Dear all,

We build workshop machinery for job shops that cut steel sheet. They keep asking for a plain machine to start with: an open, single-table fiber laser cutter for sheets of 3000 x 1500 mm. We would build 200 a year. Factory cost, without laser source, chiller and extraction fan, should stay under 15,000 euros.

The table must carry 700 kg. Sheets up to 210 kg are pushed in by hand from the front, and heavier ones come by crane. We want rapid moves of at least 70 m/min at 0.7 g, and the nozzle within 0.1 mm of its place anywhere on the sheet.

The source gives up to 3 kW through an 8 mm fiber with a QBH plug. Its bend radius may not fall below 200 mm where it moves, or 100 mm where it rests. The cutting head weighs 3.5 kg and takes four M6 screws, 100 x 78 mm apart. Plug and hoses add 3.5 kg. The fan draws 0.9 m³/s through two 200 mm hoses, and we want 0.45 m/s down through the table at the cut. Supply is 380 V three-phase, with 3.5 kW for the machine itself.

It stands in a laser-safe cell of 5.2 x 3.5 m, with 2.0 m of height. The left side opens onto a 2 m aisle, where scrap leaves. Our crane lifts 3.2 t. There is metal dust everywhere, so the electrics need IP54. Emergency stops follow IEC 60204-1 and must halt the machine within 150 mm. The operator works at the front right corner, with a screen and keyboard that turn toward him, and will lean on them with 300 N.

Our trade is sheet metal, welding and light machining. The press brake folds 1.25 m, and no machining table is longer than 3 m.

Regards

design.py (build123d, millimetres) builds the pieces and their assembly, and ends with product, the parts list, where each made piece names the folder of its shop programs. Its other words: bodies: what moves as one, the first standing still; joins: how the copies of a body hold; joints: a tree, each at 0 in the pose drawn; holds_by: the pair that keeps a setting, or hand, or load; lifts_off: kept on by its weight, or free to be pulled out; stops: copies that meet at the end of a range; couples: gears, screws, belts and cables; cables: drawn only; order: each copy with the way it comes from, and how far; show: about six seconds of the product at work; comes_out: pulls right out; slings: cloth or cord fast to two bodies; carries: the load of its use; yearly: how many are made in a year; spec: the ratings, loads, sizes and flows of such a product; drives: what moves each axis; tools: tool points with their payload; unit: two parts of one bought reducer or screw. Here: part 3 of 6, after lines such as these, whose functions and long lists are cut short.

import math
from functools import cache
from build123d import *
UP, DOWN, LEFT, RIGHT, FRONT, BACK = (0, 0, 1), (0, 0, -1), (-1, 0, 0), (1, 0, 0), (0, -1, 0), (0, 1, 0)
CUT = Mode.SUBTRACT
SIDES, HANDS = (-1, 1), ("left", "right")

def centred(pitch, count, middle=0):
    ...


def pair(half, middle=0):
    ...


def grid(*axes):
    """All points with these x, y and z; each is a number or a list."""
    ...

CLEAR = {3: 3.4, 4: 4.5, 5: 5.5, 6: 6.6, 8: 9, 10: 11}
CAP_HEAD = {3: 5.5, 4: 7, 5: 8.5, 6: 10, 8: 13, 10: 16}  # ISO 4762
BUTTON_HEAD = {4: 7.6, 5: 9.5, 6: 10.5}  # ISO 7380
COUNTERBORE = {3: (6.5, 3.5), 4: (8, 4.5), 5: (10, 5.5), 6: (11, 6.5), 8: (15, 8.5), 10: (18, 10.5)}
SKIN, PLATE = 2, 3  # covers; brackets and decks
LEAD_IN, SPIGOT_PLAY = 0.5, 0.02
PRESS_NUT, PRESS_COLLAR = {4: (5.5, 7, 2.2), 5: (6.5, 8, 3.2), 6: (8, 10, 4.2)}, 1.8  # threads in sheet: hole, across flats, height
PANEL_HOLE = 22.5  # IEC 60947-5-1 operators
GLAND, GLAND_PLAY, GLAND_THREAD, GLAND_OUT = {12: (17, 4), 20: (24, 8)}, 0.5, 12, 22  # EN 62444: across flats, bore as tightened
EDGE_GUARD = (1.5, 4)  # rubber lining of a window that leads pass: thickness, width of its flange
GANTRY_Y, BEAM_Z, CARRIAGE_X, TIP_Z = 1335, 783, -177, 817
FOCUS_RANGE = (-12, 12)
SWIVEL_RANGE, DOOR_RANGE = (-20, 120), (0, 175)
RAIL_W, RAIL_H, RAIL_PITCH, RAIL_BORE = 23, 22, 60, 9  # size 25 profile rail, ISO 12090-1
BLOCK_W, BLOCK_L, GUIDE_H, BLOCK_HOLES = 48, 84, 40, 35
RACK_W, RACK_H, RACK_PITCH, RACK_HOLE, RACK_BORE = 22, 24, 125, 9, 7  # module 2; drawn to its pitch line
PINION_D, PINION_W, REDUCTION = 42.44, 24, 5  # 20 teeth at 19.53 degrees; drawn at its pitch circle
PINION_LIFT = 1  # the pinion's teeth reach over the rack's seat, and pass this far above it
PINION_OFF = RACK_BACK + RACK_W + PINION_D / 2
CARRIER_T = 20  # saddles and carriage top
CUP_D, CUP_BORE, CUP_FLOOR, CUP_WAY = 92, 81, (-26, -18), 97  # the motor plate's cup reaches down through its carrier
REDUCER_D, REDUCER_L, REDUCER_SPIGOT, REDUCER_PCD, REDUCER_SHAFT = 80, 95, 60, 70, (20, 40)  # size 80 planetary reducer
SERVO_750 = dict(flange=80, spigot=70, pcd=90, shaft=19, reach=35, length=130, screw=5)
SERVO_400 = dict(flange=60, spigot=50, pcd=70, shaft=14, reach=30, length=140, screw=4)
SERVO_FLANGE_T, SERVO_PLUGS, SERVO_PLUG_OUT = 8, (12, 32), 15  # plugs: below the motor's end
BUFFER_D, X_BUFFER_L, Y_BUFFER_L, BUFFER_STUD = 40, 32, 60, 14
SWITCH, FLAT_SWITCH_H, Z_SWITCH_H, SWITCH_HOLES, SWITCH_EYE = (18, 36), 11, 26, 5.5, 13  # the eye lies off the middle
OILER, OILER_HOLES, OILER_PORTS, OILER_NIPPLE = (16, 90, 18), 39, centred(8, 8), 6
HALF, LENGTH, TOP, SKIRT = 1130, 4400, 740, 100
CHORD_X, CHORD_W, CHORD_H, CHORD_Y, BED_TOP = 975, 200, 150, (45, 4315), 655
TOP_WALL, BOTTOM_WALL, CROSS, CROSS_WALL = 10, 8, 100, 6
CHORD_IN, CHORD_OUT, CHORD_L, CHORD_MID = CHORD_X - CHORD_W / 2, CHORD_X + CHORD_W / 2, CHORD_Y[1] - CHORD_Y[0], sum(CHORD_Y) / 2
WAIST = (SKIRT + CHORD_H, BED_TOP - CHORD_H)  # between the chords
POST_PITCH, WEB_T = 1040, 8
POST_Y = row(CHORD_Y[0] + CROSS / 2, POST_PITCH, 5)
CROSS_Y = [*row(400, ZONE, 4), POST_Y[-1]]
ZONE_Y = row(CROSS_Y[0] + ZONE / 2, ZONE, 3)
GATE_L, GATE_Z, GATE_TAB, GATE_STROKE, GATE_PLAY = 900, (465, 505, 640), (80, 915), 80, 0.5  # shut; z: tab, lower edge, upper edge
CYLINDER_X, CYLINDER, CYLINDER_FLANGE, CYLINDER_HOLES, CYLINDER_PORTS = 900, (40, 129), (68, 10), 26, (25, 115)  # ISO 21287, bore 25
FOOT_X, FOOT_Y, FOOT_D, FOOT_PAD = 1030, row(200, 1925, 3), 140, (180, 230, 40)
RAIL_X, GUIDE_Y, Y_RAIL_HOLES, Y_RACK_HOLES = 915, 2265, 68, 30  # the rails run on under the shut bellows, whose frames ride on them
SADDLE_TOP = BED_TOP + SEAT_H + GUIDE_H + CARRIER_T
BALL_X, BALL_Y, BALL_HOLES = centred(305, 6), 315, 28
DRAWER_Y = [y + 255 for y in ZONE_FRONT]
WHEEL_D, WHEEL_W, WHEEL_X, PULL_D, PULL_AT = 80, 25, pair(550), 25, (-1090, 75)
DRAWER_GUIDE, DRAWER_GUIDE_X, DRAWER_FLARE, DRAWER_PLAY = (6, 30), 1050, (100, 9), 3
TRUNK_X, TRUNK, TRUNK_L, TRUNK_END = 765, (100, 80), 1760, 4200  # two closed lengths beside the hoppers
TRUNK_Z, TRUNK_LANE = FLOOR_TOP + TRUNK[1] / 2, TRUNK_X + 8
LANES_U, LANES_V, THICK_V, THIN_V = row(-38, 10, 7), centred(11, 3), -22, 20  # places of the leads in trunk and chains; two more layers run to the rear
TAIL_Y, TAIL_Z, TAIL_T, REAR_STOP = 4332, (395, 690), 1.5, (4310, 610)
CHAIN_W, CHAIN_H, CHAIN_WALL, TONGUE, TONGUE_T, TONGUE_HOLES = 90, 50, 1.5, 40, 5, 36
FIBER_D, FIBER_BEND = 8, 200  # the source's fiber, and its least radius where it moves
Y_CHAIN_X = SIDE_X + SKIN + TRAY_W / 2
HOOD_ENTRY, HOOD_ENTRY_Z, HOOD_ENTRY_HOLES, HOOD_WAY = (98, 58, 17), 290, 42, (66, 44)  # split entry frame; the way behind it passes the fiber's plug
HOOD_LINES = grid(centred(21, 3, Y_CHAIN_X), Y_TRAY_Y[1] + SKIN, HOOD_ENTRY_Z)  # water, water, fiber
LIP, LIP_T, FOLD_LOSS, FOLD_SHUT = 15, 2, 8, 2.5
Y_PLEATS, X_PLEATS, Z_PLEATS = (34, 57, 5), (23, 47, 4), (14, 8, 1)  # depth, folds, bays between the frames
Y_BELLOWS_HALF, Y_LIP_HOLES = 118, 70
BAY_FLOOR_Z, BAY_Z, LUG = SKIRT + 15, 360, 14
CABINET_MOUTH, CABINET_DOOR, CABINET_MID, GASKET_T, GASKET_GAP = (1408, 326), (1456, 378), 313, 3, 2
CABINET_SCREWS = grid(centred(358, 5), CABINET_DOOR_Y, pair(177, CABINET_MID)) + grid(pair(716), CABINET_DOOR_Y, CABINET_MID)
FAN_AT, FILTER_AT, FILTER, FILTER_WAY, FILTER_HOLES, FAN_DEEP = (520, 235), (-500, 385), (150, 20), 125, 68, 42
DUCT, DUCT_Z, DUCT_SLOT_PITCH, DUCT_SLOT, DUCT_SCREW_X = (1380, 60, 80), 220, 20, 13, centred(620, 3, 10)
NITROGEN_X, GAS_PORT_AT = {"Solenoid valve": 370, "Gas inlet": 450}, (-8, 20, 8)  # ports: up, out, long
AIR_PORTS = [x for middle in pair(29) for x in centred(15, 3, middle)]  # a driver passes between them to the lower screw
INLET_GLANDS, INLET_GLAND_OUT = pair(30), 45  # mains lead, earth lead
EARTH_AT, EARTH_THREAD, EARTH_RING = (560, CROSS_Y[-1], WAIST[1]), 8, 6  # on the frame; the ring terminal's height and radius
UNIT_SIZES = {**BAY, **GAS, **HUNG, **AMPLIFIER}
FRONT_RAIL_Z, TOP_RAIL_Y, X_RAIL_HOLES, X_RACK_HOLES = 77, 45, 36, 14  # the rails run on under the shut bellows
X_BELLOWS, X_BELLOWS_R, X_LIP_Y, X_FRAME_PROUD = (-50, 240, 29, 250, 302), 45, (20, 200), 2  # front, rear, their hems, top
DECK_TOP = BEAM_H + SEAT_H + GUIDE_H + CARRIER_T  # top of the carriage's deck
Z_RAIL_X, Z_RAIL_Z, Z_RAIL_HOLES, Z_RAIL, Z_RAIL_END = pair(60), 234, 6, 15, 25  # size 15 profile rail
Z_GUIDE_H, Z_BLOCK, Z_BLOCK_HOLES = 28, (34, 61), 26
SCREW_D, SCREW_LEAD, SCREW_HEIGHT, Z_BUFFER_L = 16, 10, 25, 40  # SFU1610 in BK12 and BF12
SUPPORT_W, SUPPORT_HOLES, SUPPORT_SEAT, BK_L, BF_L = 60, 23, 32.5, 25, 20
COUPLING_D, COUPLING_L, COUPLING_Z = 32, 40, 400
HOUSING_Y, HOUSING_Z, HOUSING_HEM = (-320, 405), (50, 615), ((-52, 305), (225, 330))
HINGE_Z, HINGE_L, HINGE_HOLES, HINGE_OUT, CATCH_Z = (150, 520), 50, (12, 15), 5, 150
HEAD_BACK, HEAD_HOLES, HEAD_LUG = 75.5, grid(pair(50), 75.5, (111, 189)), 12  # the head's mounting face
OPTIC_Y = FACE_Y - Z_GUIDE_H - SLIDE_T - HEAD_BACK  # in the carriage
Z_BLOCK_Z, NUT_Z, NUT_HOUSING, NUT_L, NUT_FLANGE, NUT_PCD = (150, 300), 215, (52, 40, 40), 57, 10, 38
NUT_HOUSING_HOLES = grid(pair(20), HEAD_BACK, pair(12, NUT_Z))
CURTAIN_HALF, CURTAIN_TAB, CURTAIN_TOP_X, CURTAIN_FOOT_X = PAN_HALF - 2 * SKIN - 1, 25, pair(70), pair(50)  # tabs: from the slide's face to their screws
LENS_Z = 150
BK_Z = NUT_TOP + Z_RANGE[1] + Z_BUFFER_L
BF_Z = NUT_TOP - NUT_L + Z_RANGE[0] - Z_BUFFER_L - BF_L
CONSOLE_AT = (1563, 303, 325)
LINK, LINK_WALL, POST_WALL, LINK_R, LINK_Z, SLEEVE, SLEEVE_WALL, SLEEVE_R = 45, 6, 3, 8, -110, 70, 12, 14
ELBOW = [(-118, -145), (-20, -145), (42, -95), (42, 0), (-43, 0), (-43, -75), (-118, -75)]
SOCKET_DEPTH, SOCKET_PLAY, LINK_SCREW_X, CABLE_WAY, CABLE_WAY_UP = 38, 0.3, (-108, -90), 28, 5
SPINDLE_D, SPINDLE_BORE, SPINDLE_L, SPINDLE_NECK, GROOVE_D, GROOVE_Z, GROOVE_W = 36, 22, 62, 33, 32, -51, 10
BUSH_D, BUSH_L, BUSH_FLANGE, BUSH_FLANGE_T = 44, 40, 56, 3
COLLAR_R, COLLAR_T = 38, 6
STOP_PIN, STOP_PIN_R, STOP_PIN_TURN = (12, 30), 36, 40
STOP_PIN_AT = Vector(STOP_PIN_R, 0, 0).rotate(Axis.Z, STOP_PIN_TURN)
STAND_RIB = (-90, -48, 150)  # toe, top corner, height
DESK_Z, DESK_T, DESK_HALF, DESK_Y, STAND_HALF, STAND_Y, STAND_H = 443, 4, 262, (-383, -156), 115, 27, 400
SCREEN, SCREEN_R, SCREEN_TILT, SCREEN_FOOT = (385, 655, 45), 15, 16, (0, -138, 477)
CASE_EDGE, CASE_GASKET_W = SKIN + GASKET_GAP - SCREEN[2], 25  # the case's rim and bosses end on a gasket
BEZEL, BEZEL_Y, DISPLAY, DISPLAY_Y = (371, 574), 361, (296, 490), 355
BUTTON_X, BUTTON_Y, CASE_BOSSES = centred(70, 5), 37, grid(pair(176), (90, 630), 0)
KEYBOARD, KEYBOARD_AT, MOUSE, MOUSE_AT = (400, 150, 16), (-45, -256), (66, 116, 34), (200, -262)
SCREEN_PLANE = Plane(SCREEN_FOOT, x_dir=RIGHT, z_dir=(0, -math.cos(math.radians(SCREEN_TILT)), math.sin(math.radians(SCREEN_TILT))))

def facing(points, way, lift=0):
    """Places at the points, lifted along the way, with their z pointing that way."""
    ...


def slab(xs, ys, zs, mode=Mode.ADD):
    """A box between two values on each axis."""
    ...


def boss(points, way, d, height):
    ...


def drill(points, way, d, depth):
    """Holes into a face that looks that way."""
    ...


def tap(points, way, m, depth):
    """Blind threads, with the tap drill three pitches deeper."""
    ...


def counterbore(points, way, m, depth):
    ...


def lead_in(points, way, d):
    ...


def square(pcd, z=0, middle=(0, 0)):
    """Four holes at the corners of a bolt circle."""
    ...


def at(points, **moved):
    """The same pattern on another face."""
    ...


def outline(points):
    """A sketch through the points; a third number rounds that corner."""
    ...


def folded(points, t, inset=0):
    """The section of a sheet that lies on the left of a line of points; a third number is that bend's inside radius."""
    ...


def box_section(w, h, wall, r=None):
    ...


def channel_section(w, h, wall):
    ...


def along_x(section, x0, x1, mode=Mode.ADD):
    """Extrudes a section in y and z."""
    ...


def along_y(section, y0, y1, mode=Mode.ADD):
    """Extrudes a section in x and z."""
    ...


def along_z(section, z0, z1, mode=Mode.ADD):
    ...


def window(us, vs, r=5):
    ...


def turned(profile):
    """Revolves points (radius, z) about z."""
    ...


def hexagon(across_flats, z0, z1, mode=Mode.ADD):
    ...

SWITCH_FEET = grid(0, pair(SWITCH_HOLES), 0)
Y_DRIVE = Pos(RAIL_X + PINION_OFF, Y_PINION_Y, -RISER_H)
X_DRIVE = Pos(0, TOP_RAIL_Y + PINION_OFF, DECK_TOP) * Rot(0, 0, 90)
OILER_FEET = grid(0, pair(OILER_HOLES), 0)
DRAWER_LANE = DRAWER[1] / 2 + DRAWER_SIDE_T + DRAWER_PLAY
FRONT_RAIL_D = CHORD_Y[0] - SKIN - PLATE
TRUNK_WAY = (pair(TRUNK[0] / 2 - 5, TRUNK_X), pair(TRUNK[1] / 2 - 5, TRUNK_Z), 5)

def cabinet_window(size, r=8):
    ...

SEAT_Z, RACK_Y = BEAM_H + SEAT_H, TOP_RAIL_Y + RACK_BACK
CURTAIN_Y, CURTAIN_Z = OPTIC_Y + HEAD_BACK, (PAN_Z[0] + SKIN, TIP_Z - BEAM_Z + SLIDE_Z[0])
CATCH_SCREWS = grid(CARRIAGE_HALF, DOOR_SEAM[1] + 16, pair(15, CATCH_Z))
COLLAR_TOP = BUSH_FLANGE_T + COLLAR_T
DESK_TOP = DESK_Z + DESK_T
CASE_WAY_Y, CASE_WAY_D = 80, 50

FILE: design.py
@cache
def make_elbow():
    mouth, floor = ELBOW[0]
    socket = LINK / 2 + SOCKET_PLAY
    with BuildPart() as elbow:
        along_y(outline([*ELBOW[:5], (*ELBOW[5], 12), ELBOW[6]]), *pair(SLEEVE / 2))
        along_x(window(pair(socket), pair(socket, LINK_Z + SOCKET_PLAY), LINK_R), mouth, mouth + SOCKET_DEPTH, CUT)  # the link lies on its floor
        chamfer(elbow.faces().sort_by(Axis.X)[0].inner_wires()[0].edges(), LEAD_IN)
        drill([(mouth, 0, LINK_Z + CABLE_WAY_UP)], LEFT, CABLE_WAY, CABLE_WAY_UP - mouth)
        drill([(0, 0, 0)], UP, CABLE_WAY, -LINK_Z)
        drill([(0, 0, 0)], UP, SPINDLE_D + 2, SPINDLE_L + 8)
        drill([(0, 0, 0)], UP, BUSH_D, BUSH_L + 1)
        lead_in([(0, 0, 0)], UP, BUSH_D)
        drill([STOP_PIN_AT], UP, STOP_PIN[0], STOP_PIN[1] - COLLAR_TOP)
        drill([(0, SLEEVE / 2, GROOVE_Z)], BACK, 8, SLEEVE / 2)
        counterbore(grid(LINK_SCREW_X, 0, floor), DOWN, 6, LINK_Z - LINK / 2 - floor)
    return elbow.part


BUSH_PROFILE = [(SPINDLE_D / 2, BUSH_FLANGE_T - 0.5), (SPINDLE_D / 2 + 0.5, BUSH_FLANGE_T), (BUSH_FLANGE / 2, BUSH_FLANGE_T), (BUSH_FLANGE / 2, 0), (BUSH_D / 2 + 0.035, 0),
                (BUSH_D / 2 + 0.035, 1 - BUSH_L), (BUSH_D / 2 - 0.5, -BUSH_L), (SPINDLE_D / 2, -BUSH_L)]
JOURNAL = SPINDLE_D / 2 - 0.045
SPINDLE_PROFILE = [(SPINDLE_BORE / 2, COLLAR_TOP + 5), (SPINDLE_NECK / 2 - 0.5, COLLAR_TOP + 5), (SPINDLE_NECK / 2, COLLAR_TOP + 4.5), (SPINDLE_NECK / 2, BUSH_FLANGE_T), (JOURNAL, BUSH_FLANGE_T),
                   (JOURNAL, GROOVE_Z + GROOVE_W / 2), (GROOVE_D / 2, GROOVE_Z + GROOVE_W / 2), (GROOVE_D / 2, GROOVE_Z - GROOVE_W / 2), (JOURNAL, GROOVE_Z - GROOVE_W / 2),
                   (JOURNAL, 1 - SPINDLE_L), (JOURNAL - 1, -SPINDLE_L), (SPINDLE_BORE / 2, -SPINDLE_L)]


@cache
def make_swivel_bush():
    with BuildPart() as bush:
        turned(BUSH_PROFILE)
    return bush.part


@cache
def make_swivel_spindle():
    with BuildPart() as spindle:  # the friction screw runs in its groove and keeps it in
        turned(SPINDLE_PROFILE)
    return spindle.part


@cache
def make_post_collar():
    """The gap in its rim meets the stop pin at both ends of the swing."""
    play = 0.3
    short = math.degrees(play / STOP_PIN_R)
    start, sweep = STOP_PIN_TURN + short - SWIVEL_RANGE[1], SWIVEL_RANGE[1] - SWIVEL_RANGE[0] - 2 * short
    with BuildPart() as collar:
        with BuildSketch():
            Circle(COLLAR_R)
            Circle(SPINDLE_NECK / 2 + 0.15, mode=CUT)
            SlotArc(Edge.make_circle(STOP_PIN_R, start_angle=start, end_angle=start + sweep), STOP_PIN[0] + 2 * play, mode=CUT)
        extrude(amount=COLLAR_T)
    return collar.part


@cache
def make_console_post():
    with BuildPart() as tube:
        along_z(box_section(LINK, LINK, POST_WALL, LINK_R), 0, DESK_Z - COLLAR_TOP)
    return tube.part


@cache
def make_keyboard_tray():
    (front, rear), w, neck, end = DESK_Y, DESK_HALF, STAND_HALF + 4, STAND_Y + 5
    with BuildPart() as tray:
        along_z(outline([(-w, front, 5), (w, front, 5), (w, rear, 5), (neck, rear, 5), (neck, end, 5), (-neck, end, 5), (-neck, rear, 5), (-w, rear, 5)]), 0, DESK_T)
        drill([(0, 0, 0)], DOWN, 30, DESK_T)
    return tray.part


@cache
def make_screen_stand():
    front = DESK_Y[1]
    with BuildPart() as stand:
        along_z(folded([(STAND_HALF, front), (STAND_HALF, STAND_Y, SKIN), (-STAND_HALF, STAND_Y, SKIN), (-STAND_HALF, front)], SKIN), DESK_TOP, DESK_TOP + STAND_H)
        split(bisect_by=SCREEN_PLANE.offset(-SCREEN[2]), keep=Keep.BOTTOM)
    return stand.part

@cache
def make_stand_rib():
    """Stands over a side wall of the post, and takes a hand's weight on the tray into it."""
    (toe, corner, height), heel = STAND_RIB, STAND_Y - SKIN
    with BuildPart() as rib:
        along_x(outline([(toe, 0), (heel, 0), (heel, height), (corner, height, 5)]), *pair(PLATE / 2))
    return rib.part


def screen_plate(z0):
    along_z(window(pair(SCREEN[0] / 2), (0, SCREEN[1]), SCREEN_R), z0, z0 + SKIN)


@cache
def make_screen_back():
    with BuildPart() as back:
        screen_plate(-SCREEN[2])
        drill(at(CASE_BOSSES, z=-SCREEN[2]), DOWN, CLEAR[4], SKIN)
        drill([(0, CASE_WAY_Y, -SCREEN[2])], DOWN, CASE_WAY_D, SKIN)
    return back.part


@cache
def make_screen_face():
    with BuildPart() as face:
        screen_plate(-SKIN)
        along_z(window(pair(DISPLAY[0] / 2 + 0.5), pair(DISPLAY[1] / 2 + 0.5, DISPLAY_Y), 0), -SKIN, 0, CUT)
        drill(grid(BUTTON_X, BUTTON_Y, 0), UP, PANEL_HOLE, SKIN)
    return face.part


@cache
def make_screen_rim():
    """Half of the case's edge, drawn from the case's middle."""
    w, h, r = SCREEN[0] / 2, SCREEN[1] / 2, SCREEN_R - TAIL_T
    with BuildPart() as rim:
        along_z(folded([(-w, 0), (-w, -h, r), (w, -h, r), (w, 0)], TAIL_T), CASE_EDGE, -SKIN)
    return rim.part


BOSS_D, BOSS_L, BOSS_THREAD = 12, -SKIN - CASE_EDGE, 11


@cache
def make_case_boss():
    with BuildPart() as post:
        boss([(0, 0, 0)], UP, BOSS_D, BOSS_L)
        tap([(0, 0, 0)], DOWN, 4, BOSS_THREAD)
    return post.part


@cache
def make_screen_bezel():
    with BuildPart() as bezel:
        along_z(window(pair(BEZEL[0] / 2), pair(BEZEL[1] / 2, BEZEL_Y), 8), 0, SKIN)
        along_z(window(pair(DISPLAY[0] / 2 + 0.5), pair(DISPLAY[1] / 2 + 0.5, DISPLAY_Y), 0), 0, SKIN, CUT)
    return bezel.part


# ================================================================ bought parts
ORIGIN = [(0, 0, 0)]


@cache
def make_cap_screw(m, length):
    with BuildPart() as screw:
        turned([(0, -length), (m / 2 - 0.1 * m, -length), (m / 2, 0.1 * m - length), (m / 2, 0), (CAP_HEAD[m] / 2, 0), (CAP_HEAD[m] / 2, m), (0, m)])
        hexagon({3: 2.5, 4: 3, 5: 4, 6: 5, 8: 6, 10: 8}[m], 0.45 * m, m, CUT)
    return screw.part


@cache
def make_button_screw(m, length):
    r, h = BUTTON_HEAD[m] / 2, 0.55 * m
    with BuildPart() as screw:
        turned([(0, -length), (m / 2 - 0.1 * m, -length), (m / 2, 0.1 * m - length), (m / 2, 0), (r, 0), (r, 0.15 * h), (0.75 * r, 0.7 * h), (0.45 * r, h), (0, h)])
        hexagon({4: 2.5, 5: 3, 6: 4}[m], 0.4 * h, h, CUT)
    return screw.part


@cache
def make_set_screw(m, length):
    with BuildPart() as screw:
        turned([(0, -length), (m / 2 - 0.1 * m, -length), (m / 2, 0.1 * m - length), (m / 2, 0), (0, 0)])
        hexagon(m / 2, -0.6 * m, 0, CUT)
    return screw.part


@cache
def make_nut(m, across_flats, height):
    with BuildPart() as nut:
        hexagon(across_flats, 0, height)
        drill(ORIGIN, DOWN, m, height)
    return nut.part


@cache
def make_press_nut(m):
    hole, across_flats, height = PRESS_NUT[m]
    with BuildPart() as nut:  # its knurled collar, drawn at the size of its hole, is pressed into the back of a sheet
        hexagon(across_flats, 0, height)
        boss(ORIGIN, DOWN, hole, PRESS_COLLAR)
        drill([(0, 0, height)], UP, m, height + PRESS_COLLAR)
    return nut.part


@cache
def make_ring(bore, outside, height):
    with BuildPart() as ring:
        turned([(bore / 2, 0), (outside / 2, 0), (outside / 2, height), (bore / 2, height)])
    return ring.part


@cache
def make_dowel(d, length):
    c = 0.1 * d
    with BuildPart() as pin:
        turned([(0, 0), (d / 2 - c, 0), (d / 2, c), (d / 2, length - c), (d / 2 - c, length), (0, length)])
    return pin.part


def rail_section(w, h, play=0):
    half, waist = w / 2 + play, 0.36 * w + play
    side = [(half, 0), (half, 0.25 * h), (waist, 0.4 * h), (waist, 0.55 * h), (half, 0.7 * h), (half, h + play)]
    return outline(side + [(-x, z) for x, z in side[::-1]])


def rail(w, h, length, count, m, seat):
    with BuildPart() as bar:
        along_y(rail_section(w, h), *pair(length / 2))
        holes = grid(0, centred(RAIL_PITCH, count), h)
        drill(holes, UP, CLEAR[m], h)
        drill(holes, UP, COUNTERBORE[m][0], seat)
    return bar.part


@cache
def make_rail(count):
    return rail(RAIL_W, RAIL_H, count * RAIL_PITCH, count, 6, RAIL_BORE)


@cache
def make_z_rail():
    return rail(Z_RAIL, Z_RAIL, (Z_RAIL_HOLES - 1) * RAIL_PITCH + 2 * Z_RAIL_END, Z_RAIL_HOLES, 4, 5)


def guide_block(w, l, h, rail_size, holes, m, depth):
    with BuildPart() as block:
        slab(pair(w / 2), pair(0.35 * l), (0.14 * h, h))
        slab(pair(w / 2 - 1), pair(l / 2), (0.14 * h, h - 1))  # end caps with wipers
        along_y(rail_section(*rail_size, 0.03), *pair(l / 2), CUT)
        drill(grid(pair(holes / 2), pair(holes / 2), h), UP, m, depth)
    return block.part


@cache
def make_guide_block():
    return guide_block(BLOCK_W, BLOCK_L, GUIDE_H, (RAIL_W, RAIL_H), BLOCK_HOLES, 6, 8)


@cache
def make_z_block():
    return guide_block(*Z_BLOCK, Z_GUIDE_H, (Z_RAIL, Z_RAIL), Z_BLOCK_HOLES, 4, 5)


@cache
def make_rack(count):
    """Sold in lengths of 1000 that are butted with a gauge; drawn as one"""
    holes = grid(RACK_HOLE, centred(RACK_PITCH, count), RACK_H)
    with BuildPart() as rack:
        slab((0, RACK_W), pair(count * RACK_PITCH / 2), (0, RACK_H))
        drill(holes, UP, CLEAR[6], RACK_H)
        drill(holes, UP, COUNTERBORE[6][0], RACK_BORE)
    return rack.part


# A drive unit stands on its carrier plate at z = 0, with the rack toward -x
REDUCER_Z = (CUP_FLOOR[1], CUP_FLOOR[1] + REDUCER_L)
SHAFT_Z = (REDUCER_Z[0] - REDUCER_SHAFT[1], REDUCER_Z[0] - 4)  # end, shoulder
PINION_Z = [z + PINION_LIFT - CARRIER_T - GUIDE_H for z in (0, PINION_W)]
HUB_Z = REDUCER_Z[1] - 42
HUB_SCREW = (-14.5, 5, REDUCER_Z[1] - 17)


def keyed(d, key, z0, z1, mode=Mode.ADD):
    """A shaft with its DIN 6885 key, or the bore for it."""
    with Locations((0, 0, z0)):
        Cylinder(d / 2, z1 - z0, align=(Align.CENTER, Align.CENTER, Align.MIN), mode=mode)
    slab((0, d / 2 + 0.4 * key), pair(key / 2), (z0, z1), mode)


@cache
def make_pinion():
    with BuildPart() as pinion:
        boss([(0, 0, PINION_Z[0])], UP, PINION_D - 0.2, PINION_W)
        boss([(0, 0, PINION_Z[1])], UP, 32, SHAFT_Z[1] - PINION_Z[1])
        keyed(REDUCER_SHAFT[0], 6, PINION_Z[0], SHAFT_Z[1], CUT)
    return pinion.part


@cache
def make_reducer():
    low, high = REDUCER_Z
    with BuildPart() as case:
        turned([(12.55, low - 3), (REDUCER_SPIGOT / 2, low - 3), (REDUCER_SPIGOT / 2, low), (REDUCER_D / 2, low), (REDUCER_D / 2, high), (12.55, high)])
        along_z(window(pair(REDUCER_D / 2 + 1), pair(REDUCER_D / 2 + 1), 6), high - 30, high)
        drill([(0, 0, high)], UP, 40.1, high - HUB_Z)
        drill([(0, 0, high)], UP, 50, 28)
        drill([HUB_SCREW], FRONT, 9, REDUCER_D)  # reaches the hub's clamp screw
        drill([(0, 0, high)], UP, SERVO_750["spigot"], 4)
        drill(square(SERVO_750["pcd"], high), UP, 5, 15)
        drill(square(REDUCER_PCD, low), DOWN, 6, 12)
    return case.part


@cache
def make_reducer_output():
    with BuildPart() as shaft:
        boss([(0, 0, SHAFT_Z[1])], UP, 25, HUB_Z - 0.5 - SHAFT_Z[1])
        keyed(REDUCER_SHAFT[0], 6, *SHAFT_Z)
        drill([(0, 0, SHAFT_Z[0])], DOWN, 6, 16)
    return shaft.part


@cache
def make_reducer_input():
    with BuildPart() as hub:
        boss([(0, 0, HUB_Z + 0.1)], UP, 40, 32)
        keyed(SERVO_750["shaft"], 6, HUB_Z + 5, REDUCER_Z[1], CUT)
        slab((-20, 0), pair(0.5), (HUB_SCREW[2] - 7, REDUCER_Z[1]), CUT)
        drill([HUB_SCREW], FRONT, 7.5, 20)
        drill([HUB_SCREW], BACK, CLEAR[4], 5)
        drill([HUB_SCREW], BACK, 4, 20)
    return hub.part


def servo(flange, spigot, pcd, shaft, reach, length, screw):
    """The flange face lies at z = 0 and the shaft points down; the plugs for encoder and power face +y."""
    half, relief = flange / 2, 0.23 * flange
    with BuildPart() as case:
        along_z(window(pair(half), pair(half), 4), 0, SERVO_FLANGE_T)
        with BuildSketch(Plane.XY.offset(SERVO_FLANGE_T)) as body:
            Rectangle(flange, flange)
            with Locations(*grid(pair(half), pair(half), 0)):
                RectangleRounded(2 * relief, 2 * relief, 5, mode=CUT)
        extrude(amount=length - SERVO_FLANGE_T)
        boss(ORIGIN, DOWN, spigot, 3)
        boss([(0, half, length - drop) for drop in SERVO_PLUGS], BACK, 16, SERVO_PLUG_OUT)
        drill(square(pcd), DOWN, CLEAR[screw], SERVO_FLANGE_T)
        drill([(0, 0, -3)], DOWN, shaft + 0.1, length - 20)
        drill([(0, 0, 19.9)], DOWN, 0.55 * flange + 1, length - 69.8)
    return case.part


def rotor(flange, shaft, reach, length, key=None, **_):
    with BuildPart() as core:
        boss([(0, 0, -reach)], UP, shaft, reach + length - 24)
        boss([(0, 0, 20)], UP, 0.55 * flange, length - 70)
        if key:
            keyed(shaft, key, -reach, -11)
    return core.part


@cache
def make_servo():
    return servo(**SERVO_750)


@cache
def make_servo_rotor():
    return rotor(key=6, **SERVO_750)


@cache
def make_z_servo():
    return servo(**SERVO_400)


@cache
def make_z_rotor():
    return rotor(**SERVO_400)


SCREW_TOP = COUPLING_Z + 17


@cache
def make_ball_screw():
    with BuildPart() as screw:  # ends machined for BK12 and BF12
        turned([(0, BF_Z + 4), (5, BF_Z + 4), (5, BF_Z + BF_L + 1), (SCREW_D / 2, BF_Z + BF_L + 1), (SCREW_D / 2, BK_Z), (6, BK_Z), (6, BK_Z + BK_L + 14), (5, BK_Z + BK_L + 14), (5, SCREW_TOP), (0, SCREW_TOP)])
    return screw.part


@cache
def make_ball_nut():
    with BuildPart() as nut:  # DIN 69051; its flange lies on z = 0
        turned([(SCREW_D / 2 + 0.05, NUT_FLANGE - NUT_L), (14, NUT_FLANGE - NUT_L), (14, 0), (24, 0), (24, NUT_FLANGE), (SCREW_D / 2 + 0.05, NUT_FLANGE)])
        slab(pair(30), pair(19.5), pair(NUT_L), Mode.INTERSECT)
        drill(square(NUT_PCD), DOWN, CLEAR[5], NUT_FLANGE)
    return nut.part


@cache
def make_nut_housing():
    w, d, h = NUT_HOUSING
    with BuildPart() as housing:
        Box(w, d, h)
        drill([(0, 0, h / 2)], UP, 28.04, h)
        drill(square(NUT_PCD, h / 2), UP, 5, 13)
        drill([(x, -d / 2, z - NUT_Z) for x, _, z in NUT_HOUSING_HOLES], FRONT, 5, 10)
    return housing.part


def support(length, bore, rows):
    with BuildPart() as block:
        slab(pair(SUPPORT_W / 2), (SCREW_HEIGHT - SUPPORT_SEAT, SCREW_HEIGHT), (0, length))
        slab(pair(17), (-18, 0), (0, length))
        drill(ORIGIN, DOWN, bore, length)
        drill(grid(pair(SUPPORT_HOLES), SCREW_HEIGHT, rows), BACK, CLEAR[6], SUPPORT_SEAT)
    return block.part


@cache
def make_fixed_support():
    return support(BK_L, 20.06, pair(6.5, BK_L / 2))


@cache
def make_fixed_bearing():
    with BuildPart() as rings:  # inner rings of the angular-contact pair, with the lock nut
        turned([(6, 0), (10, 0), (10, BK_L + 0.1), (11, BK_L + 0.1), (11, BK_L + 10), (6, BK_L + 10)])
    return rings.part


@cache
def make_free_support():
    return support(BF_L, 10.06, BF_L / 2)


COUPLING_SCREWS = grid(11.5, 5, (6, COUPLING_L - 6))


@cache
def make_coupling():
    with BuildPart() as coupling:
        turned([(5, 0), (COUPLING_D / 2, 0), (COUPLING_D / 2, 14), (13, 14), (13, 26), (COUPLING_D / 2, 26), (COUPLING_D / 2, COUPLING_L), (7, COUPLING_L), (7, 19), (5, 19)])
        for zs in ((0, 12), (COUPLING_L - 12, COUPLING_L)):
            slab((0, COUPLING_D), pair(0.5), zs, CUT)
        drill(COUPLING_SCREWS, FRONT, 6, COUPLING_D)
        drill(COUPLING_SCREWS, BACK, CLEAR[3], 5)
        drill(COUPLING_SCREWS, BACK, 3, COUPLING_D)
    return coupling.part


WATER_PORTS, GAS_PORT, SIGNAL_PORT, HEIGHT_PORT = [(50, -10, 285), (50, 10, 285), (50, 24, 236), (50, -10, 158)], (50, -28, 100), (50, 50, 315), (-48, 0, 80)
HEAD_SEAMS, HEAD_DRAWERS, SOCKET_TOP = (66, 198), ((78, 100), (222, 243)), 364  # the drawers hold the protective windows
PLUG_D, PLUG_TOP = 30, SOCKET_TOP + 150  # the fiber's rigid QBH plug with its strain relief
PLUG_PORTS = grid(pair(PLUG_D / 2 + 10), 0, SOCKET_TOP + 60)


@cache
def make_cutting_head():
    """Drawn with the source's fiber plug in its socket"""
    with BuildPart() as head:
        with BuildSketch(Plane.XY.offset(48)) as body:
            add(window(pair(38), (-44, 34), 0))
            chamfer(body.vertices().group_by(Axis.Y)[0], 12)
        extrude(amount=227)
        for z in (*HEAD_SEAMS, *(z for drawer in HEAD_DRAWERS for z in drawer)):
            along_z(body.sketch_local - offset(body.sketch_local, -0.6, mode=Mode.PRIVATE), *pair(0.4, z), CUT)
        turned([(0, 0), (2, 0), (14, 11), (14, 14), (11, 14), (11, 20), (20, 20), (20, 30), (19, 30), (29, 48), (0, 48)])  # nozzle, ceramic ring, lock ring, sensor cone
        turned([(0, 275), (22.5, 275), (22.5, 337), (19, 337), (19, 355), (15, SOCKET_TOP), (0, SOCKET_TOP)])  # QBH socket
        turned([(0, SOCKET_TOP), (PLUG_D / 2, SOCKET_TOP), (PLUG_D / 2, PLUG_TOP - 60), (7, PLUG_TOP), (0, PLUG_TOP)])
        boss(PLUG_PORTS[:1], RIGHT, 10, PLUG_PORTS[1][0] - PLUG_PORTS[0][0])
        with Locations((0, 0, 25)):
            with PolarLocations(21, 12):
                Cylinder(2.5, 10, mode=CUT)  # flutes of the lock ring
        slab(pair(38), (34, HEAD_BACK), (103, 323))  # focus motor and driver
        for z in {p[2] for p in HEAD_HOLES}:
            along_y(window(pair(60), pair(9, z), 6), HEAD_BACK - HEAD_LUG, HEAD_BACK)
        drill(HEAD_HOLES, BACK, 6.5, HEAD_LUG)
        drill(at(HEAD_HOLES, y=HEAD_BACK - HEAD_LUG), FRONT, *COUNTERBORE[6])
        for drawer, d, out in zip(HEAD_DRAWERS, (12, 6), (10, 1)):
            boss(grid(pair(19), -44, sum(drawer) / 2), FRONT, d, out)  # its screws
        for x, y, z in (*WATER_PORTS, GAS_PORT, SIGNAL_PORT, HEIGHT_PORT):
            slab((math.copysign(37, x), x + math.copysign(7, x)), pair(7, y), (z - 34, z - 20))
            boss([(x, y, z - 20)], UP, 12, 20)
        drill([(0, 0, LENS_Z + FOCUS_RANGE[0] - 8)], DOWN, 40.1, FOCUS_RANGE[1] - FOCUS_RANGE[0] + 16)
        drill(ORIGIN, DOWN, 2, LENS_Z)
    return head.part


@cache
def make_focus_lens():
    with BuildPart() as cell:
        Cylinder(20, 16)
    return cell.part


def pleated(line, depth, folds, z0, z1):
    """Folds along z that begin and end in a valley."""
    loft([Pos(0, 0, z0 + (z1 - z0) * k / (2 * folds)) * folded(line, 1, depth * (1 - k % 2)) for k in range(2 * folds + 1)], ruled=True, clean=False)


def bellows(line, pleats, length, lip, holes, shoe, proud=0):
    """Bays of folds along z between frames. The end frames have a lip that lies on a face at v = lip[2]; those between ride on the rail with a shoe."""
    depth, folds, bays = pleats
    pitch, marks = (length - (bays + 1) * LIP_T) / folds, [round(folds * k / bays) for k in range(bays + 1)]
    frames = [mark * pitch + k * LIP_T for k, mark in enumerate(marks)]

    def frame(out):
        return folded([(*p[:2], p[2] - depth - 1) if len(p) == 3 else p for p in line], depth + 2 + out, -out)

    with BuildPart() as cover:
        for z0, z1, first, last in zip(frames, frames[1:], marks, marks[1:]):
            pleated(line, depth, last - first, z0 + LIP_T, z1)
        for z in frames[1:-1]:
            along_z(frame(proud) + shoe, z, z + LIP_T)
        for z0, z1, z2 in ((-LIP, 0, LIP_T), (length + LIP, length, length - LIP_T)):
            along_z(frame(0), *sorted((z1, z2)))
            slab(lip[:2], (lip[2], lip[2] + LIP_T), (z0, z2))
            drill(grid(holes, lip[2], (z0 + z1) / 2), FRONT, CLEAR[5], LIP_T)
    return cover.part


def rail_shoe(u, rail_top, top):
    """Lies on a rail's head and straddles it."""
    inner, outer, sole, toe = RAIL_W / 2 + 0.5, RAIL_W / 2 + 5, rail_top + 0.1, rail_top - 6
    side = [(inner, sole), (inner, toe), (outer, toe), (outer, top)]
    return outline([(u + a, v) for a, v in side] + [(u - a, v) for a, v in side[::-1]])


@cache
def make_y_bellows(length):
    half, top, hem = Y_BELLOWS_HALF, 1, BED_TOP + 5 - SADDLE_TOP
    shoe = rail_shoe(RAIL_X - CHORD_X, RAIL_H - GUIDE_H - CARRIER_T, -Y_PLEATS[0])
    return bellows([(half, hem), (half, top), (-half, top), (-half, hem)], Y_PLEATS, length, (*pair(CHORD_W / 2 - 15), 0), pair(Y_LIP_HOLES), shoe)


@cache
def make_x_bellows(length):
    front, rear, low, hem, top = X_BELLOWS
    shoe = rail_shoe(TOP_RAIL_Y, SEAT_Z + RAIL_H, top - X_PLEATS[0])
    return bellows([(rear, hem), (rear, top), (front, top, X_BELLOWS_R), (front, low)], X_PLEATS, length, (X_LIP_Y[0] - 15, X_LIP_Y[1] + 15, DECK_TOP), X_LIP_Y, shoe, X_FRAME_PROUD)


CURTAIN_INSERT = 6


@cache
def make_z_bellows():
    """A curtain from the pan up to the slide; each end frame has two tabs, the lower ones with threaded inserts."""
    (depth, folds, _), (low, high) = Z_PLEATS, CURTAIN_Z
    with BuildPart() as cover:
        pleated([(-CURTAIN_HALF, 0), (CURTAIN_HALF, 0)], depth, folds, low + LIP_T, high - LIP_T)
        for zs, xs in (((low, low + LIP_T), CURTAIN_FOOT_X), ((high - LIP_T, high), CURTAIN_TOP_X)):
            slab(pair(CURTAIN_HALF), (0, depth + 2), zs)
            for x in xs:
                slab(pair(6, x), (0, CURTAIN_TAB + 6), zs)
        boss(grid(CURTAIN_FOOT_X, CURTAIN_TAB, low), UP, 10, CURTAIN_INSERT)
        drill(grid(CURTAIN_FOOT_X, CURTAIN_TAB, low), DOWN, 4, CURTAIN_INSERT)
        drill(grid(CURTAIN_TOP_X, CURTAIN_TAB, high), UP, CLEAR[4], LIP_T)
    return cover.part


@cache
def make_drag_chain(radius, lower, upper, divider=None, first_tongue=-1):
    """An enclosed chain: the loop turns about y, its runs point along +x, and each ends in a tongue, the lower run's on that side and the upper's underneath.

    Where the inner wall is too tight for the fiber, a shelf across its cell keeps it in the outer lane."""
    inside, (inner, outer) = CHAIN_W / 2 - CHAIN_WALL, pair(CHAIN_H / 2 - CHAIN_WALL, radius)
    cells = [pair(inside)] if divider is None else [(-inside, divider - CHAIN_WALL / 2), (divider + CHAIN_WALL / 2, inside)]
    bands = [(pair(CHAIN_H / 2, radius), [pair(CHAIN_W / 2)], Mode.ADD), ((inner, outer), cells, CUT)]
    shelf = FIBER_BEND - FIBER_D / 2
    if inner < shelf:
        bands.append(((shelf - CHAIN_WALL, shelf), cells[-1:], Mode.ADD))
    with BuildPart() as chain:
        for (r0, r1), spans, mode in bands:
            with BuildSketch(mode=Mode.PRIVATE) as band:
                Circle(r1)
                Circle(r0, mode=CUT)
                Rectangle(2 * radius, 4 * radius, align=(Align.MIN, Align.CENTER), mode=CUT)
                for z, run in zip(pair((r0 + r1) / 2), (lower, upper)):
                    with Locations((0, z)):
                        Rectangle(run, r1 - r0, align=(Align.MIN, Align.CENTER))
            for span in spans:
                along_y(band.sketch, *span, mode)
        for z, run, side in ((-radius, lower, first_tongue), (radius, upper, -1)):
            face = z + side * CHAIN_H / 2
            slab((run - 10, run + TONGUE), pair(CHAIN_W / 2), (face, face - side * TONGUE_T))
            drill(grid(run + TONGUE / 2, pair(TONGUE_HOLES), face), (0, 0, side), CLEAR[5], TONGUE_T)
    return chain.part


@cache
def make_buffer(length):
    with BuildPart() as buffer:
        turned([(0, -BUFFER_STUD), (4, -BUFFER_STUD), (4, 0), (BUFFER_D / 2, 0), (BUFFER_D / 2, length - 5), (BUFFER_D / 2 - 5, length), (0, length)])
    return buffer.part


SWITCH_SEAT = {FLAT_SWITCH_H: 7.5, Z_SWITCH_H: 18}


@cache
def make_limit_switch(h):
    w, l = SWITCH
    with BuildPart() as switch:  # senses upward at its +y end; the lead leaves at -y
        slab(pair(w / 2), pair(l / 2), (0, h))
        drill(SWITCH_FEET, DOWN, CLEAR[3], h)
        drill(at(SWITCH_FEET, z=h), UP, COUNTERBORE[3][0], h - SWITCH_SEAT[h])
    return switch.part


ROD_D, ROD_THREAD, CYLINDER_BORE, PISTON_H = 10, 16, 25, 20
PISTON_Z = CYLINDER_FLANGE[1] + 5 + GATE_STROKE  # with the gate shut


@cache
def make_gate_cylinder():
    (side, high), (long, t) = CYLINDER, CYLINDER_FLANGE
    with BuildPart() as barrel:
        slab(pair(side / 2), pair(long / 2), (0, t))
        along_z(window(pair(side / 2), pair(side / 2), 4), t, high)
        boss(grid(-side / 2, 0, CYLINDER_PORTS), LEFT, 10, 8)  # throttled push-in ports
        drill([(0, 0, PISTON_Z + PISTON_H)], UP, CYLINDER_BORE + 0.1, PISTON_H + GATE_STROKE)
        drill([(0, 0, high)], UP, ROD_D + 0.1, high - PISTON_Z)
        drill(grid(0, pair(CYLINDER_HOLES), 0), DOWN, CLEAR[6], t)
    return barrel.part


ROD_SHOULDER = GATE_Z[0] - WAIST[0]


@cache
def make_gate_piston():
    crown = PISTON_Z + PISTON_H
    with BuildPart() as piston:
        turned([(0, PISTON_Z), (CYLINDER_BORE / 2, PISTON_Z), (CYLINDER_BORE / 2, crown), (ROD_D / 2, crown), (ROD_D / 2, ROD_SHOULDER), (4, ROD_SHOULDER),
                (4, ROD_SHOULDER + ROD_THREAD), (0, ROD_SHOULDER + ROD_THREAD)])
    return piston.part


AXLE_D, AXLE_COLLAR, AXLE_THREAD = 12, 4, 16


@cache
def make_wheel_axle():
    end = AXLE_COLLAR + WHEEL_W + 0.2
    with BuildPart() as axle:
        turned([(0, -AXLE_THREAD), (5, -AXLE_THREAD), (5, 0), (10, 0), (10, AXLE_COLLAR), (AXLE_D / 2, AXLE_COLLAR), (AXLE_D / 2, end), (10, end), (10, end + 3), (0, end + 3)])
    return axle.part


@cache
def make_drawer_wheel():
    low, bore = AXLE_COLLAR + 0.1, AXLE_D / 2 + 0.05
    with BuildPart() as wheel:
        turned([(bore, low), (WHEEL_D / 2, low, 3), (WHEEL_D / 2, low + WHEEL_W, 3), (bore, low + WHEEL_W)])
    return wheel.part


@cache
def make_levelling_foot():
    with BuildPart() as foot:
        turned([(0, 0), (FOOT_D / 2, 0), (FOOT_D / 2, 18), (FOOT_D / 2 - 12, 26), (12, 28), (12, SKIRT - 8), (0, SKIRT - 8)])
        for side in SIDES:
            slab((side * 9.5, side * 13), pair(13), (29, 38), CUT)  # spanner flats
    return foot.part


@cache
def make_ball_transfer():
    with BuildPart() as unit:
        along_z(outline([(-52, 0, 7), (0, -28, 22), (52, 0, 7), (0, 28, 22)]), 0, SKIN)
        turned([(0, 0), (20, 0), (20, 13), (13, 21), (0, 21)])
        with Locations((0, 0, 17.3)):
            Sphere(12.7)
        drill(grid(pair(BALL_HOLES), 0, 0), DOWN, CLEAR[5], SKIN)
    return unit.part


def operator(profile):
    """A 22 mm operator: its head above the panel at z = 0, its barrel and contacts behind."""
    with BuildPart() as unit:
        turned([(0, -36), (10, -36), (10, -14), (11, -14), (11, 0), *profile])
    return unit.part


@cache
def make_stop_button():
    return operator([(15, 0), (15, 8), (11, 8), (11, 14), (22, 14), (22, 26, 8), (0, 28)])


@cache
def make_push_button():
    return operator([(20, 0), (20, 10, 3), (15, 10), (15, 12), (0, 13)])


@cache
def make_selector():
    return operator([(22, 0), (22, 10, 3), (14, 10), (12, 22, 3), (0, 22)])


@cache
def make_signal_lamp():
    return operator([(23, 0), (23, 5), (19, 5), (19, 9), (23, 9), (23, 15), (19, 15), (19, 20), (28, 20), (28, 56, 14), (0, 56)])


@cache
def make_gland(m):
    across_flats, bore = GLAND[m]
    cap = across_flats / 2 - 0.5
    with BuildPart() as gland:
        hexagon(across_flats, 0, 6)
        boss(ORIGIN, DOWN, m, GLAND_THREAD)
        turned([(0, 6), (cap, 6), (cap, GLAND_OUT - 4), (cap - 2.5, GLAND_OUT), (0, GLAND_OUT)])
        drill([(0, 0, GLAND_OUT)], UP, bore, GLAND_OUT + GLAND_THREAD)
    return gland.part


def size_of(way):
    (u0, u1), (v0, v1), r = way
    return u1 - u0, v1 - v0, r


@cache
def make_edge_guard(w, h, r, deep):
    """Lines a window in a sheet whose face lies at z = 0."""
    t, flange = EDGE_GUARD
    with BuildPart() as guard:
        along_z(window(pair(w / 2), pair(h / 2), r), -deep, 0)
        along_z(window(pair(w / 2 + flange), pair(h / 2 + flange), r + flange), 0, t)
        along_z(window(pair(w / 2 - t), pair(h / 2 - t), r - t), -deep, t, CUT)
    return guard.part


@cache
def make_trunk_entry():
    """Each lead pierces a membrane of its own, which seals round it; all are drawn pierced"""
    w, h, r = size_of(TRUNK_WAY)
    us = [u + TRUNK_LANE - TRUNK_X for u in LANES_U]
    with BuildPart() as plate:
        along_z(window(pair(w / 2), pair(h / 2), r), -PLATE, 0)
        along_z(window(pair(TRUNK[0] / 2), pair(TRUNK[1] / 2), 2 * r), 0, 4)
        drill(grid(us, [*LANES_V, THIN_V], 4), UP, 8, 4 + PLATE)
        drill(grid(us[::2], THICK_V, 4), UP, 12, 4 + PLATE)
    return plate.part


@cache
def make_hood_entry():
    w, h, t = HOOD_ENTRY
    with BuildPart() as frame:  # its two halves and their slit inserts are drawn as one
        along_z(window(pair(w / 2), pair(h / 2), 6), 0, t)
        drill([(x - Y_CHAIN_X, 0, 0) for x, _, _ in HOOD_LINES], DOWN, 8.5, t)
        drill(grid(pair(HOOD_ENTRY_HOLES), 0, 0), DOWN, CLEAR[5], t)
    return frame.part


@cache
def make_door_gasket():
    with BuildPart() as gasket:
        along_y(cabinet_window(CABINET_DOOR), 0, GASKET_T)
        along_y(cabinet_window(CABINET_MOUTH), 0, GASKET_T, CUT)
        drill(at(CABINET_SCREWS, y=0), FRONT, CLEAR[5], GASKET_T)
    return gasket.part


@cache
def make_case_gasket():
    """Drawn as it is squeezed between the console's case and its back"""
    (w, h, _), edge, low = SCREEN, CASE_GASKET_W, CASE_EDGE - GASKET_GAP
    with BuildPart() as ring:
        along_z(window(pair(w / 2), (0, h), SCREEN_R), low, CASE_EDGE)
        along_z(window(pair(w / 2 - edge), (edge, h - edge)), low, CASE_EDGE, CUT)
        drill(at(CASE_BOSSES, z=CASE_EDGE), UP, CLEAR[4], GASKET_GAP)
    return ring.part


@cache
def make_case_entry():
    """Pushed into the case's back from inside; its two membranes are drawn pierced"""
    r = CASE_WAY_D / 2
    with BuildPart() as entry:
        turned([(0, -6), (r, -6), (r, 0), (r + 4, 0), (r + 4, 2), (r - 4, 2), (r - 4, -4), (0, -4)])
        drill(grid(pair(5), 0, -4), UP, 8, 2)
    return entry.part


@cache
def make_earth_stud():
    with BuildPart() as stud:  # with its two nuts, and the ring terminal and toothed washer between them
        turned([(0, -EARTH_THREAD), (3, -EARTH_THREAD), (3, 20), (0, 20)])
        hexagon(10, 0, 5)
        boss([(0, 0, EARTH_RING - 1)], UP, 2 * EARTH_RING, 2)
        hexagon(10, 7, 12)
    return stud.part


@cache
def make_cable_bush():
    with BuildPart() as bush:
        turned([(3, -FRONT_RAIL_D), (5, -FRONT_RAIL_D), (5, 0), (7, 0), (7, 2), (3, 2)])
    return bush.part


@cache
def make_light_bar(length, width, thick):
    with BuildPart() as bar:
        slab(pair(length / 2), pair(width / 2), (0, thick))
    return bar.part


@cache
def make_display():
    w, h = DISPLAY[0] / 2, DISPLAY[1] / 2
    with BuildPart() as display:  # its rim is bonded behind the face plate
        slab(pair(w), pair(h), (-SKIN, SKIN))
        slab(pair(w + 14), pair(h + 14), (-16, -SKIN))
        slab(pair(w - 40), pair(h - 60), (-34, -16))
    return display.part


@cache
def make_keyboard():
    w, d, h = KEYBOARD
    with BuildPart() as keyboard:
        along_z(window(pair(w / 2), pair(d / 2), 8), 0, h - 4)
        with BuildSketch(Plane.XY.offset(h - 4)):
            with GridLocations(19, 21, 20, 6):
                Rectangle(16, 17)
        extrude(amount=4)
    return keyboard.part


@cache
def make_mouse():
    w, l, h = MOUSE
    with BuildPart() as mouse:
        for z, size in ((0, 0.94), (0.25, 1), (0.65, 0.88), (0.92, 0.5), (1, 0.12)):
            with BuildSketch(Plane.XY.offset(z * h)):
                Ellipse(size * w / 2, size * l / 2)
        loft()
    return mouse.part


def case(name):
    """A panel unit on its back at z = 0, y up, with a lug above and below."""
    _, w, h, d = UNIT_SIZES[name]
    slab(pair(w / 2), pair(h / 2), (0, d))
    slab(pair(min(w / 2, 30)), pair(h / 2 + LUG), (0, PLATE))
    drill(grid(0, pair((h + LUG) / 2), 0), DOWN, CLEAR[4], PLATE)
    return w / 2, h / 2, d


@cache
def make_servo_drive(name):
    with BuildPart() as drive:
        w, h, d = case(name)
        slab((0, w - 4), (h - 40, h - 8), (d, d + 2))  # display
        slab((6 - w, 20 - w), (8 - h, 30), (d, d + 14))  # supply and motor plugs
        for y in (-65, -30, 10):
            slab((w - 22, w - 8), pair(13, y), (d, d + 10))  # encoder, signals, bus
        for y in centred(14, 10):
            slab((-w, 4 - w), pair(3, y), (10, d - 50), CUT)  # heat sink
    return drive.part


@cache
def make_switchgear(name, poles):
    with BuildPart() as unit:
        w, h, d = case(name)
        slab(pair(w - 8), pair(h / 3), (d, d + 10))
        drill(grid(centred(20, poles), pair(h - 10), d), UP, 8, 8)  # terminal screws
    return unit.part


@cache
def make_electronics(name, sockets):
    with BuildPart() as unit:
        w, h, d = case(name)
        for y in centred(10, int(h / 7), 8):
            slab(pair(w - 6), pair(2, y), (d - 4, d), CUT)  # cooling ribs
        for x in centred(20, sockets):
            slab(pair(7, x), (4 - h, 16 - h), (d, d + 6))
    return unit.part


@cache
def make_valve(name, top_d, top_h):
    with BuildPart() as valve:
        w, h, d = case(name)
        boss([(0, h / 4, d)], UP, top_d, top_h)  # gauge, coil or hose nipple
        for side in SIDES:
            boss([(side * w, *GAS_PORT_AT[:2])], (side, 0, 0), 14, GAS_PORT_AT[2])
    return valve.part


@cache
def make_oil_pump():
    with BuildPart() as pump:
        w, h, d = case("Oil pump")
        boss([(0, h, d - 35)], BACK, 50, 15)  # filler cap, on top
        slab(pair(8), (10 - h, h - 40), (d, d + 1))  # sight glass
        boss([(w, *GAS_PORT_AT[:2])], RIGHT, 14, GAS_PORT_AT[2])
        boss([(-w, *GAS_PORT_AT[:2])], LEFT, 14, GAS_PORT_AT[2])
    return pump.part


@cache
def make_air_valves():
    with BuildPart() as manifold:
        w, h, d = case("Air valves")
        for x in centred(32, len(ZONE_Y)):
            slab(pair(13, x), (0, h), (d, d + 18))  # coils
        boss([(0, -h / 2, d)], UP, 14, 20)  # shop air, G1/4
        boss(grid(AIR_PORTS, -h, d - 12), FRONT, 12, GAS_PORT_AT[2])
    return manifold.part


@cache
def make_source_socket():
    with BuildPart() as box:
        w, h, d = case("Source socket")
        boss(grid(pair(w / 2), 0, d) + grid(0, 0.6 * h, d), UP, 26, 14)  # control, interlock, cell
    return box.part

@cache
def make_mains_inlet():
    """A closed terminal box with an isolator that takes a padlock, an IEC 60309 inlet for 3P+N+E, and two glands underneath."""
    with BuildPart() as inlet:
        w, h, d = case("Mains inlet")
        boss([(0, h / 2 + 5, d)], UP, 50, 6)
        slab(pair(6), pair(24, h / 2 + 5), (d, d + 26))  # the isolator's handle
        boss([(0, -h / 2 + 5, d)], UP, 64, 50)
        drill([(0, -h / 2 + 5, d + 50)], UP, 58, 45)
        with Locations((0, -h / 2 + 5, d + 5)):
            with PolarLocations(15, 5):
                Cylinder(3, 36, align=(Align.CENTER, Align.CENTER, Align.MIN))
        boss(grid(INLET_GLANDS, -h, INLET_GLAND_OUT), FRONT, 24, GLAND_OUT)
    return inlet.part


@cache
def make_oil_distributor():
    w, l, h = OILER
    with BuildPart() as block:
        slab(pair(w / 2), pair(l / 2), (0, h))
        boss(grid(0, OILER_PORTS, h), UP, 7, OILER_NIPPLE)
        drill(OILER_FEET, DOWN, CLEAR[4], h)
    return block.part


@cache
def make_wire_duct():
    l, w, h = DUCT
    with BuildPart() as duct:
        along_x(channel_section(w, h, SKIN), *pair(l / 2))
        with Locations(*grid(centred(DUCT_SLOT_PITCH, l // DUCT_SLOT_PITCH - 2), w / 2, h / 2 + 4)):
            Box(DUCT_SLOT, 3 * SKIN, h - 6, mode=CUT)
        drill(grid(DUCT_SCREW_X, 0, 0), DOWN, CLEAR[4], SKIN)
    return duct.part


FILTER_SEAT = 4


@cache
def make_filter(fan):
    """A louvred grille over a filter mat, whose face lies on the door at z = 0; the intake has its fan behind it."""
    (side, out), way = FILTER, FILTER_WAY / 2 - 0.5
    holes = grid(pair(FILTER_HOLES), pair(FILTER_HOLES), out)
    with BuildPart() as unit:
        along_z(window(pair(side / 2), pair(side / 2), 6), 0, out)
        along_z(window(pair(way), pair(way), 8), -FAN_DEEP if fan else -8, 0)
        for y in centred(12, 9):
            slab(pair(way - 12), pair(4, y), (0, out), CUT)
        drill(ORIGIN, UP, 2 * way - 8, FAN_DEEP)
        if fan:
            boss([(0, 0, 0)], DOWN, 44, FAN_DEEP - 4)
            with PolarLocations(38, 7):
                with Locations(Location((0, 0, -FAN_DEEP / 2), (35, 0, 0))):
                    Box(36, 24, 1.5)
        drill(holes, UP, CLEAR[4], out)
        drill(holes, UP, COUNTERBORE[4][0], out - FILTER_SEAT)
    return unit.part


HINGE_LEAF_T, CATCH_T = 3, 6


@cache
def make_hinge_leaf(side):
    """About the hinge's pin: +1 is the housing's leaf with two knuckles and the pin, -1 the door's."""
    half, third = HINGE_L / 2, HINGE_L / 6
    with BuildPart() as leaf:
        slab((HINGE_OUT - HINGE_LEAF_T, HINGE_OUT), (side * 5, side * 20), pair(half))
        for z0, z1 in ([(-half, -third), (third, half)] if side > 0 else [pair(third - 0.1)]):
            boss([(0, 0, z0)], UP, 8, z1 - z0)
            slab((HINGE_OUT - HINGE_LEAF_T, HINGE_OUT - 1), (0, side * 6), (z0, z1))
        if side > 0:
            boss([(0, 0, -half)], UP, 4, HINGE_L)
        else:
            drill([(0, 0, half)], UP, 4.1, HINGE_L)
        drill(grid(HINGE_OUT, side * HINGE_HOLES[0], pair(HINGE_HOLES[1])), RIGHT, CLEAR[4], HINGE_LEAF_T)
    return leaf.part


@cache
def make_door_catch():
    inside = HOUSING_Y[0] + SKIN - CATCH_SCREWS[0][1]
    with BuildPart() as catch:  # its magnet meets the inside of the door
        slab((-CATCH_T, 0), pair(10), pair(21))
        slab((-32, -3), pair(10), pair(9))
        slab((-32, -20), (inside, 0), pair(9))
        drill(grid(0, 0, pair(15)), RIGHT, 4, CATCH_T)
    return catch.part


# ================================================================ where each copy goes, in the order of assembly
BED = Pos(0, 0, 0)
GANTRY = Pos(0, GANTRY_Y, BEAM_Z)
CARRIAGE = GANTRY * Pos(CARRIAGE_X, 0, 0)
HEAD = CARRIAGE * Pos(0, OPTIC_Y, TIP_Z - BEAM_Z)
CONSOLE = Pos(*CONSOLE_AT)
FRAMES = {"bed": BED, "gantry": GANTRY, "carriage": CARRIAGE, "door": CARRIAGE, "Z screw": CARRIAGE, "slide": HEAD, "lens": HEAD, "console": CONSOLE}
DRIVES = {"Y right": ("gantry", GANTRY * Y_DRIVE, -90), "Y left": ("gantry", GANTRY * Pos(-2 * (RAIL_X + PINION_OFF), 0, 0) * Y_DRIVE * Rot(0, 0, 180), 0),
          "X": ("carriage", CARRIAGE * X_DRIVE, -90)}  # carrier, place, turn of the motor's plugs
AT, BODIES, JOINS, ORDER = {}, {"bed": []}, [], []
benches = [ORDER]


def fit(body, name, places=BED, frame=None):
    """Gives the next copies of a piece their places on a body, and returns their names."""
    places = places if isinstance(places, list) else [places]
    first = len(AT.setdefault(name, []))
    AT[name] += [(FRAMES[body] if frame is None else frame) * (Pos(*p) if isinstance(p, tuple) else p) for p in places]
    copies = [f"{name}-{first + k + 1}" for k in range(len(places))]
    BODIES.setdefault(body, []).extend(copies)
    return copies


def place_of(copy):
    name, _, number = copy.rpartition("-")
    return AT[name][int(number) - 1]


def put(copies, way=UP, travel=300, singly=False):
    for batch in ([[c] for c in copies] if singly else [copies]):
        benches[-1].append({"put": batch, "from": [round(v, 4) for v in way], "travel": travel} if travel else {"put": batch})
    return copies


def put_sides(copies, travel=300):
    """Each copy comes from its own side of the bed."""
    for copy in copies:
        put([copy], (math.copysign(1, place_of(copy).position.X), 0, 0), travel)
    return copies


def drive_in(copies, travel):
    """Each copy comes along its own z."""
    ways = {}
    for copy in copies:
        ways.setdefault(tuple(round(v, 4) + 0 for v in place_of(copy).z_axis.direction), []).append(copy)
    for way, batch in ways.items():
        put(batch, way, travel)
    return copies


def screw(body, kind, m, length, points, way, lift=0, frame=None, travel=0):
    return drive_in(fit(body, f"{kind} screw M{m}x{length}", facing(points, way, lift), frame), travel or length + 2)


def aside(name):
    benches[-1].append({"group": name, "steps": []})
    benches.append(benches[-1][-1]["steps"])


def bring(way=UP, travel=300):
    """Ends the group that was built aside, and puts it in."""
    benches.pop()
    put(["@" + benches[-1][-1]["group"]], way, travel)


def join(how, copies, others, count=1):
    """Joins each copy to the nearest of the others."""
    for copy in copies:
        near = sorted(others, key=lambda other: (place_of(other).position - place_of(copy).position).length)
        JOINS.extend([copy, other, how] for other in near[:count])
    return copies


def press_nuts(body, sheet, m, points, way, thick=PLATE):
    """Into the back of a sheet, behind points on the face that looks that way."""
    join("press", drive_in(fit(body, f"Press nut M{m}", facing(points, -Vector(way), thick)), 15), sheet)


def nutted(body, sheet, *nuts):
    """Begins a group with a sheet and its press nuts."""
    aside(sheet[0].lower())
    put(sheet, travel=0)
    for words in nuts:
        press_nuts(body, sheet, *words)
    return sheet


def lugs(body, sheet, points, way, toward):
    """Nut blocks for screws that come from that way, each welded to a sheet that lies toward its end."""
    join("weld", put(fit(body, "Cover lug", [Plane(p, x_dir=toward, z_dir=way).location for p in points]), -Vector(toward), 30), sheet)


def sided(x, y, z):
    """A place on the right, and the same turned half round on the left."""
    return [Pos(side * x, y, z) * Rot(0, 0, 90 - 90 * side) for side in SIDES]


def on_wall(x, y, z, way=FRONT):
    """A place on an upright face that looks that way, with its y up."""
    return Plane((x, y, z), x_dir=Vector(UP).cross(Vector(way)), z_dir=way).location


def earth_stud(body, point, way):
    drive_in(fit(body, "Earth stud", facing([point], way)), 20)


def edge_guard(body, name, sheet, x, opening, way):
    """Lines a window in a sheet that stands across x."""
    ys, zs, _ = opening
    join("press", put(fit(body, name, on_wall(x, sum(ys) / 2, sum(zs) / 2, way)), way, 12), sheet)


def through_panel(body, name, places):
    """Operators, each with its nut behind the panel."""
    drive_in(fit(body, name, places), 45)
    drive_in(fit(body, "Operator nut", [p * Pos(0, 0, -SKIN) * Rot(180, 0, 0) for p in places]), 36)


lower = put([fit("bed", f"Bottom chord {hand}", (side * CHORD_X, CHORD_MID, SKIRT + CHORD_H / 2))[0] for side, hand in zip(SIDES, HANDS)], travel=0)
floor_ties = join("weld", put(fit("bed", "Cross member", grid(0, CROSS_Y, SKIRT + CROSS / 2))), lower, 2)
pads = join("weld", put_sides(fit("bed", "Foot pad", [p for y in FOOT_Y for p in sided(FOOT_X, y, SKIRT)])), lower)
posts = join("weld", put(fit("bed", "Bed post", grid(pair(CHORD_X), POST_Y, WAIST[0]))), lower)
webs = put(fit("bed", "Side web", grid(pair(CHORD_X), [y + POST_PITCH / 2 for y in POST_Y[:-1]], WAIST[0])))
join("weld", join("weld", webs, lower), posts, 2)
DUCT_AXIS_Z = BED_TOP - CHORD_H / 2
upper = put(fit("bed", "Top chord left", (-CHORD_X, CHORD_MID, DUCT_AXIS_Z)) + fit("bed", "Top chord right", (CHORD_X, CHORD_MID, DUCT_AXIS_Z)))
join("weld", posts + webs, upper)
guides = []
for y, tie in zip(DRAWER_Y, floor_ties):
    rails = put(fit("bed", "Drawer guide", [Pos(0, y + side * DRAWER_LANE, SKIRT - DRAWER_GUIDE[1] / 2) * Rot(90 - 90 * side, 0, 0) for side in SIDES]), DOWN, 50)
    guides += join("weld", rails[:1], [tie]) + join("weld", rails[1:], lower, 2)
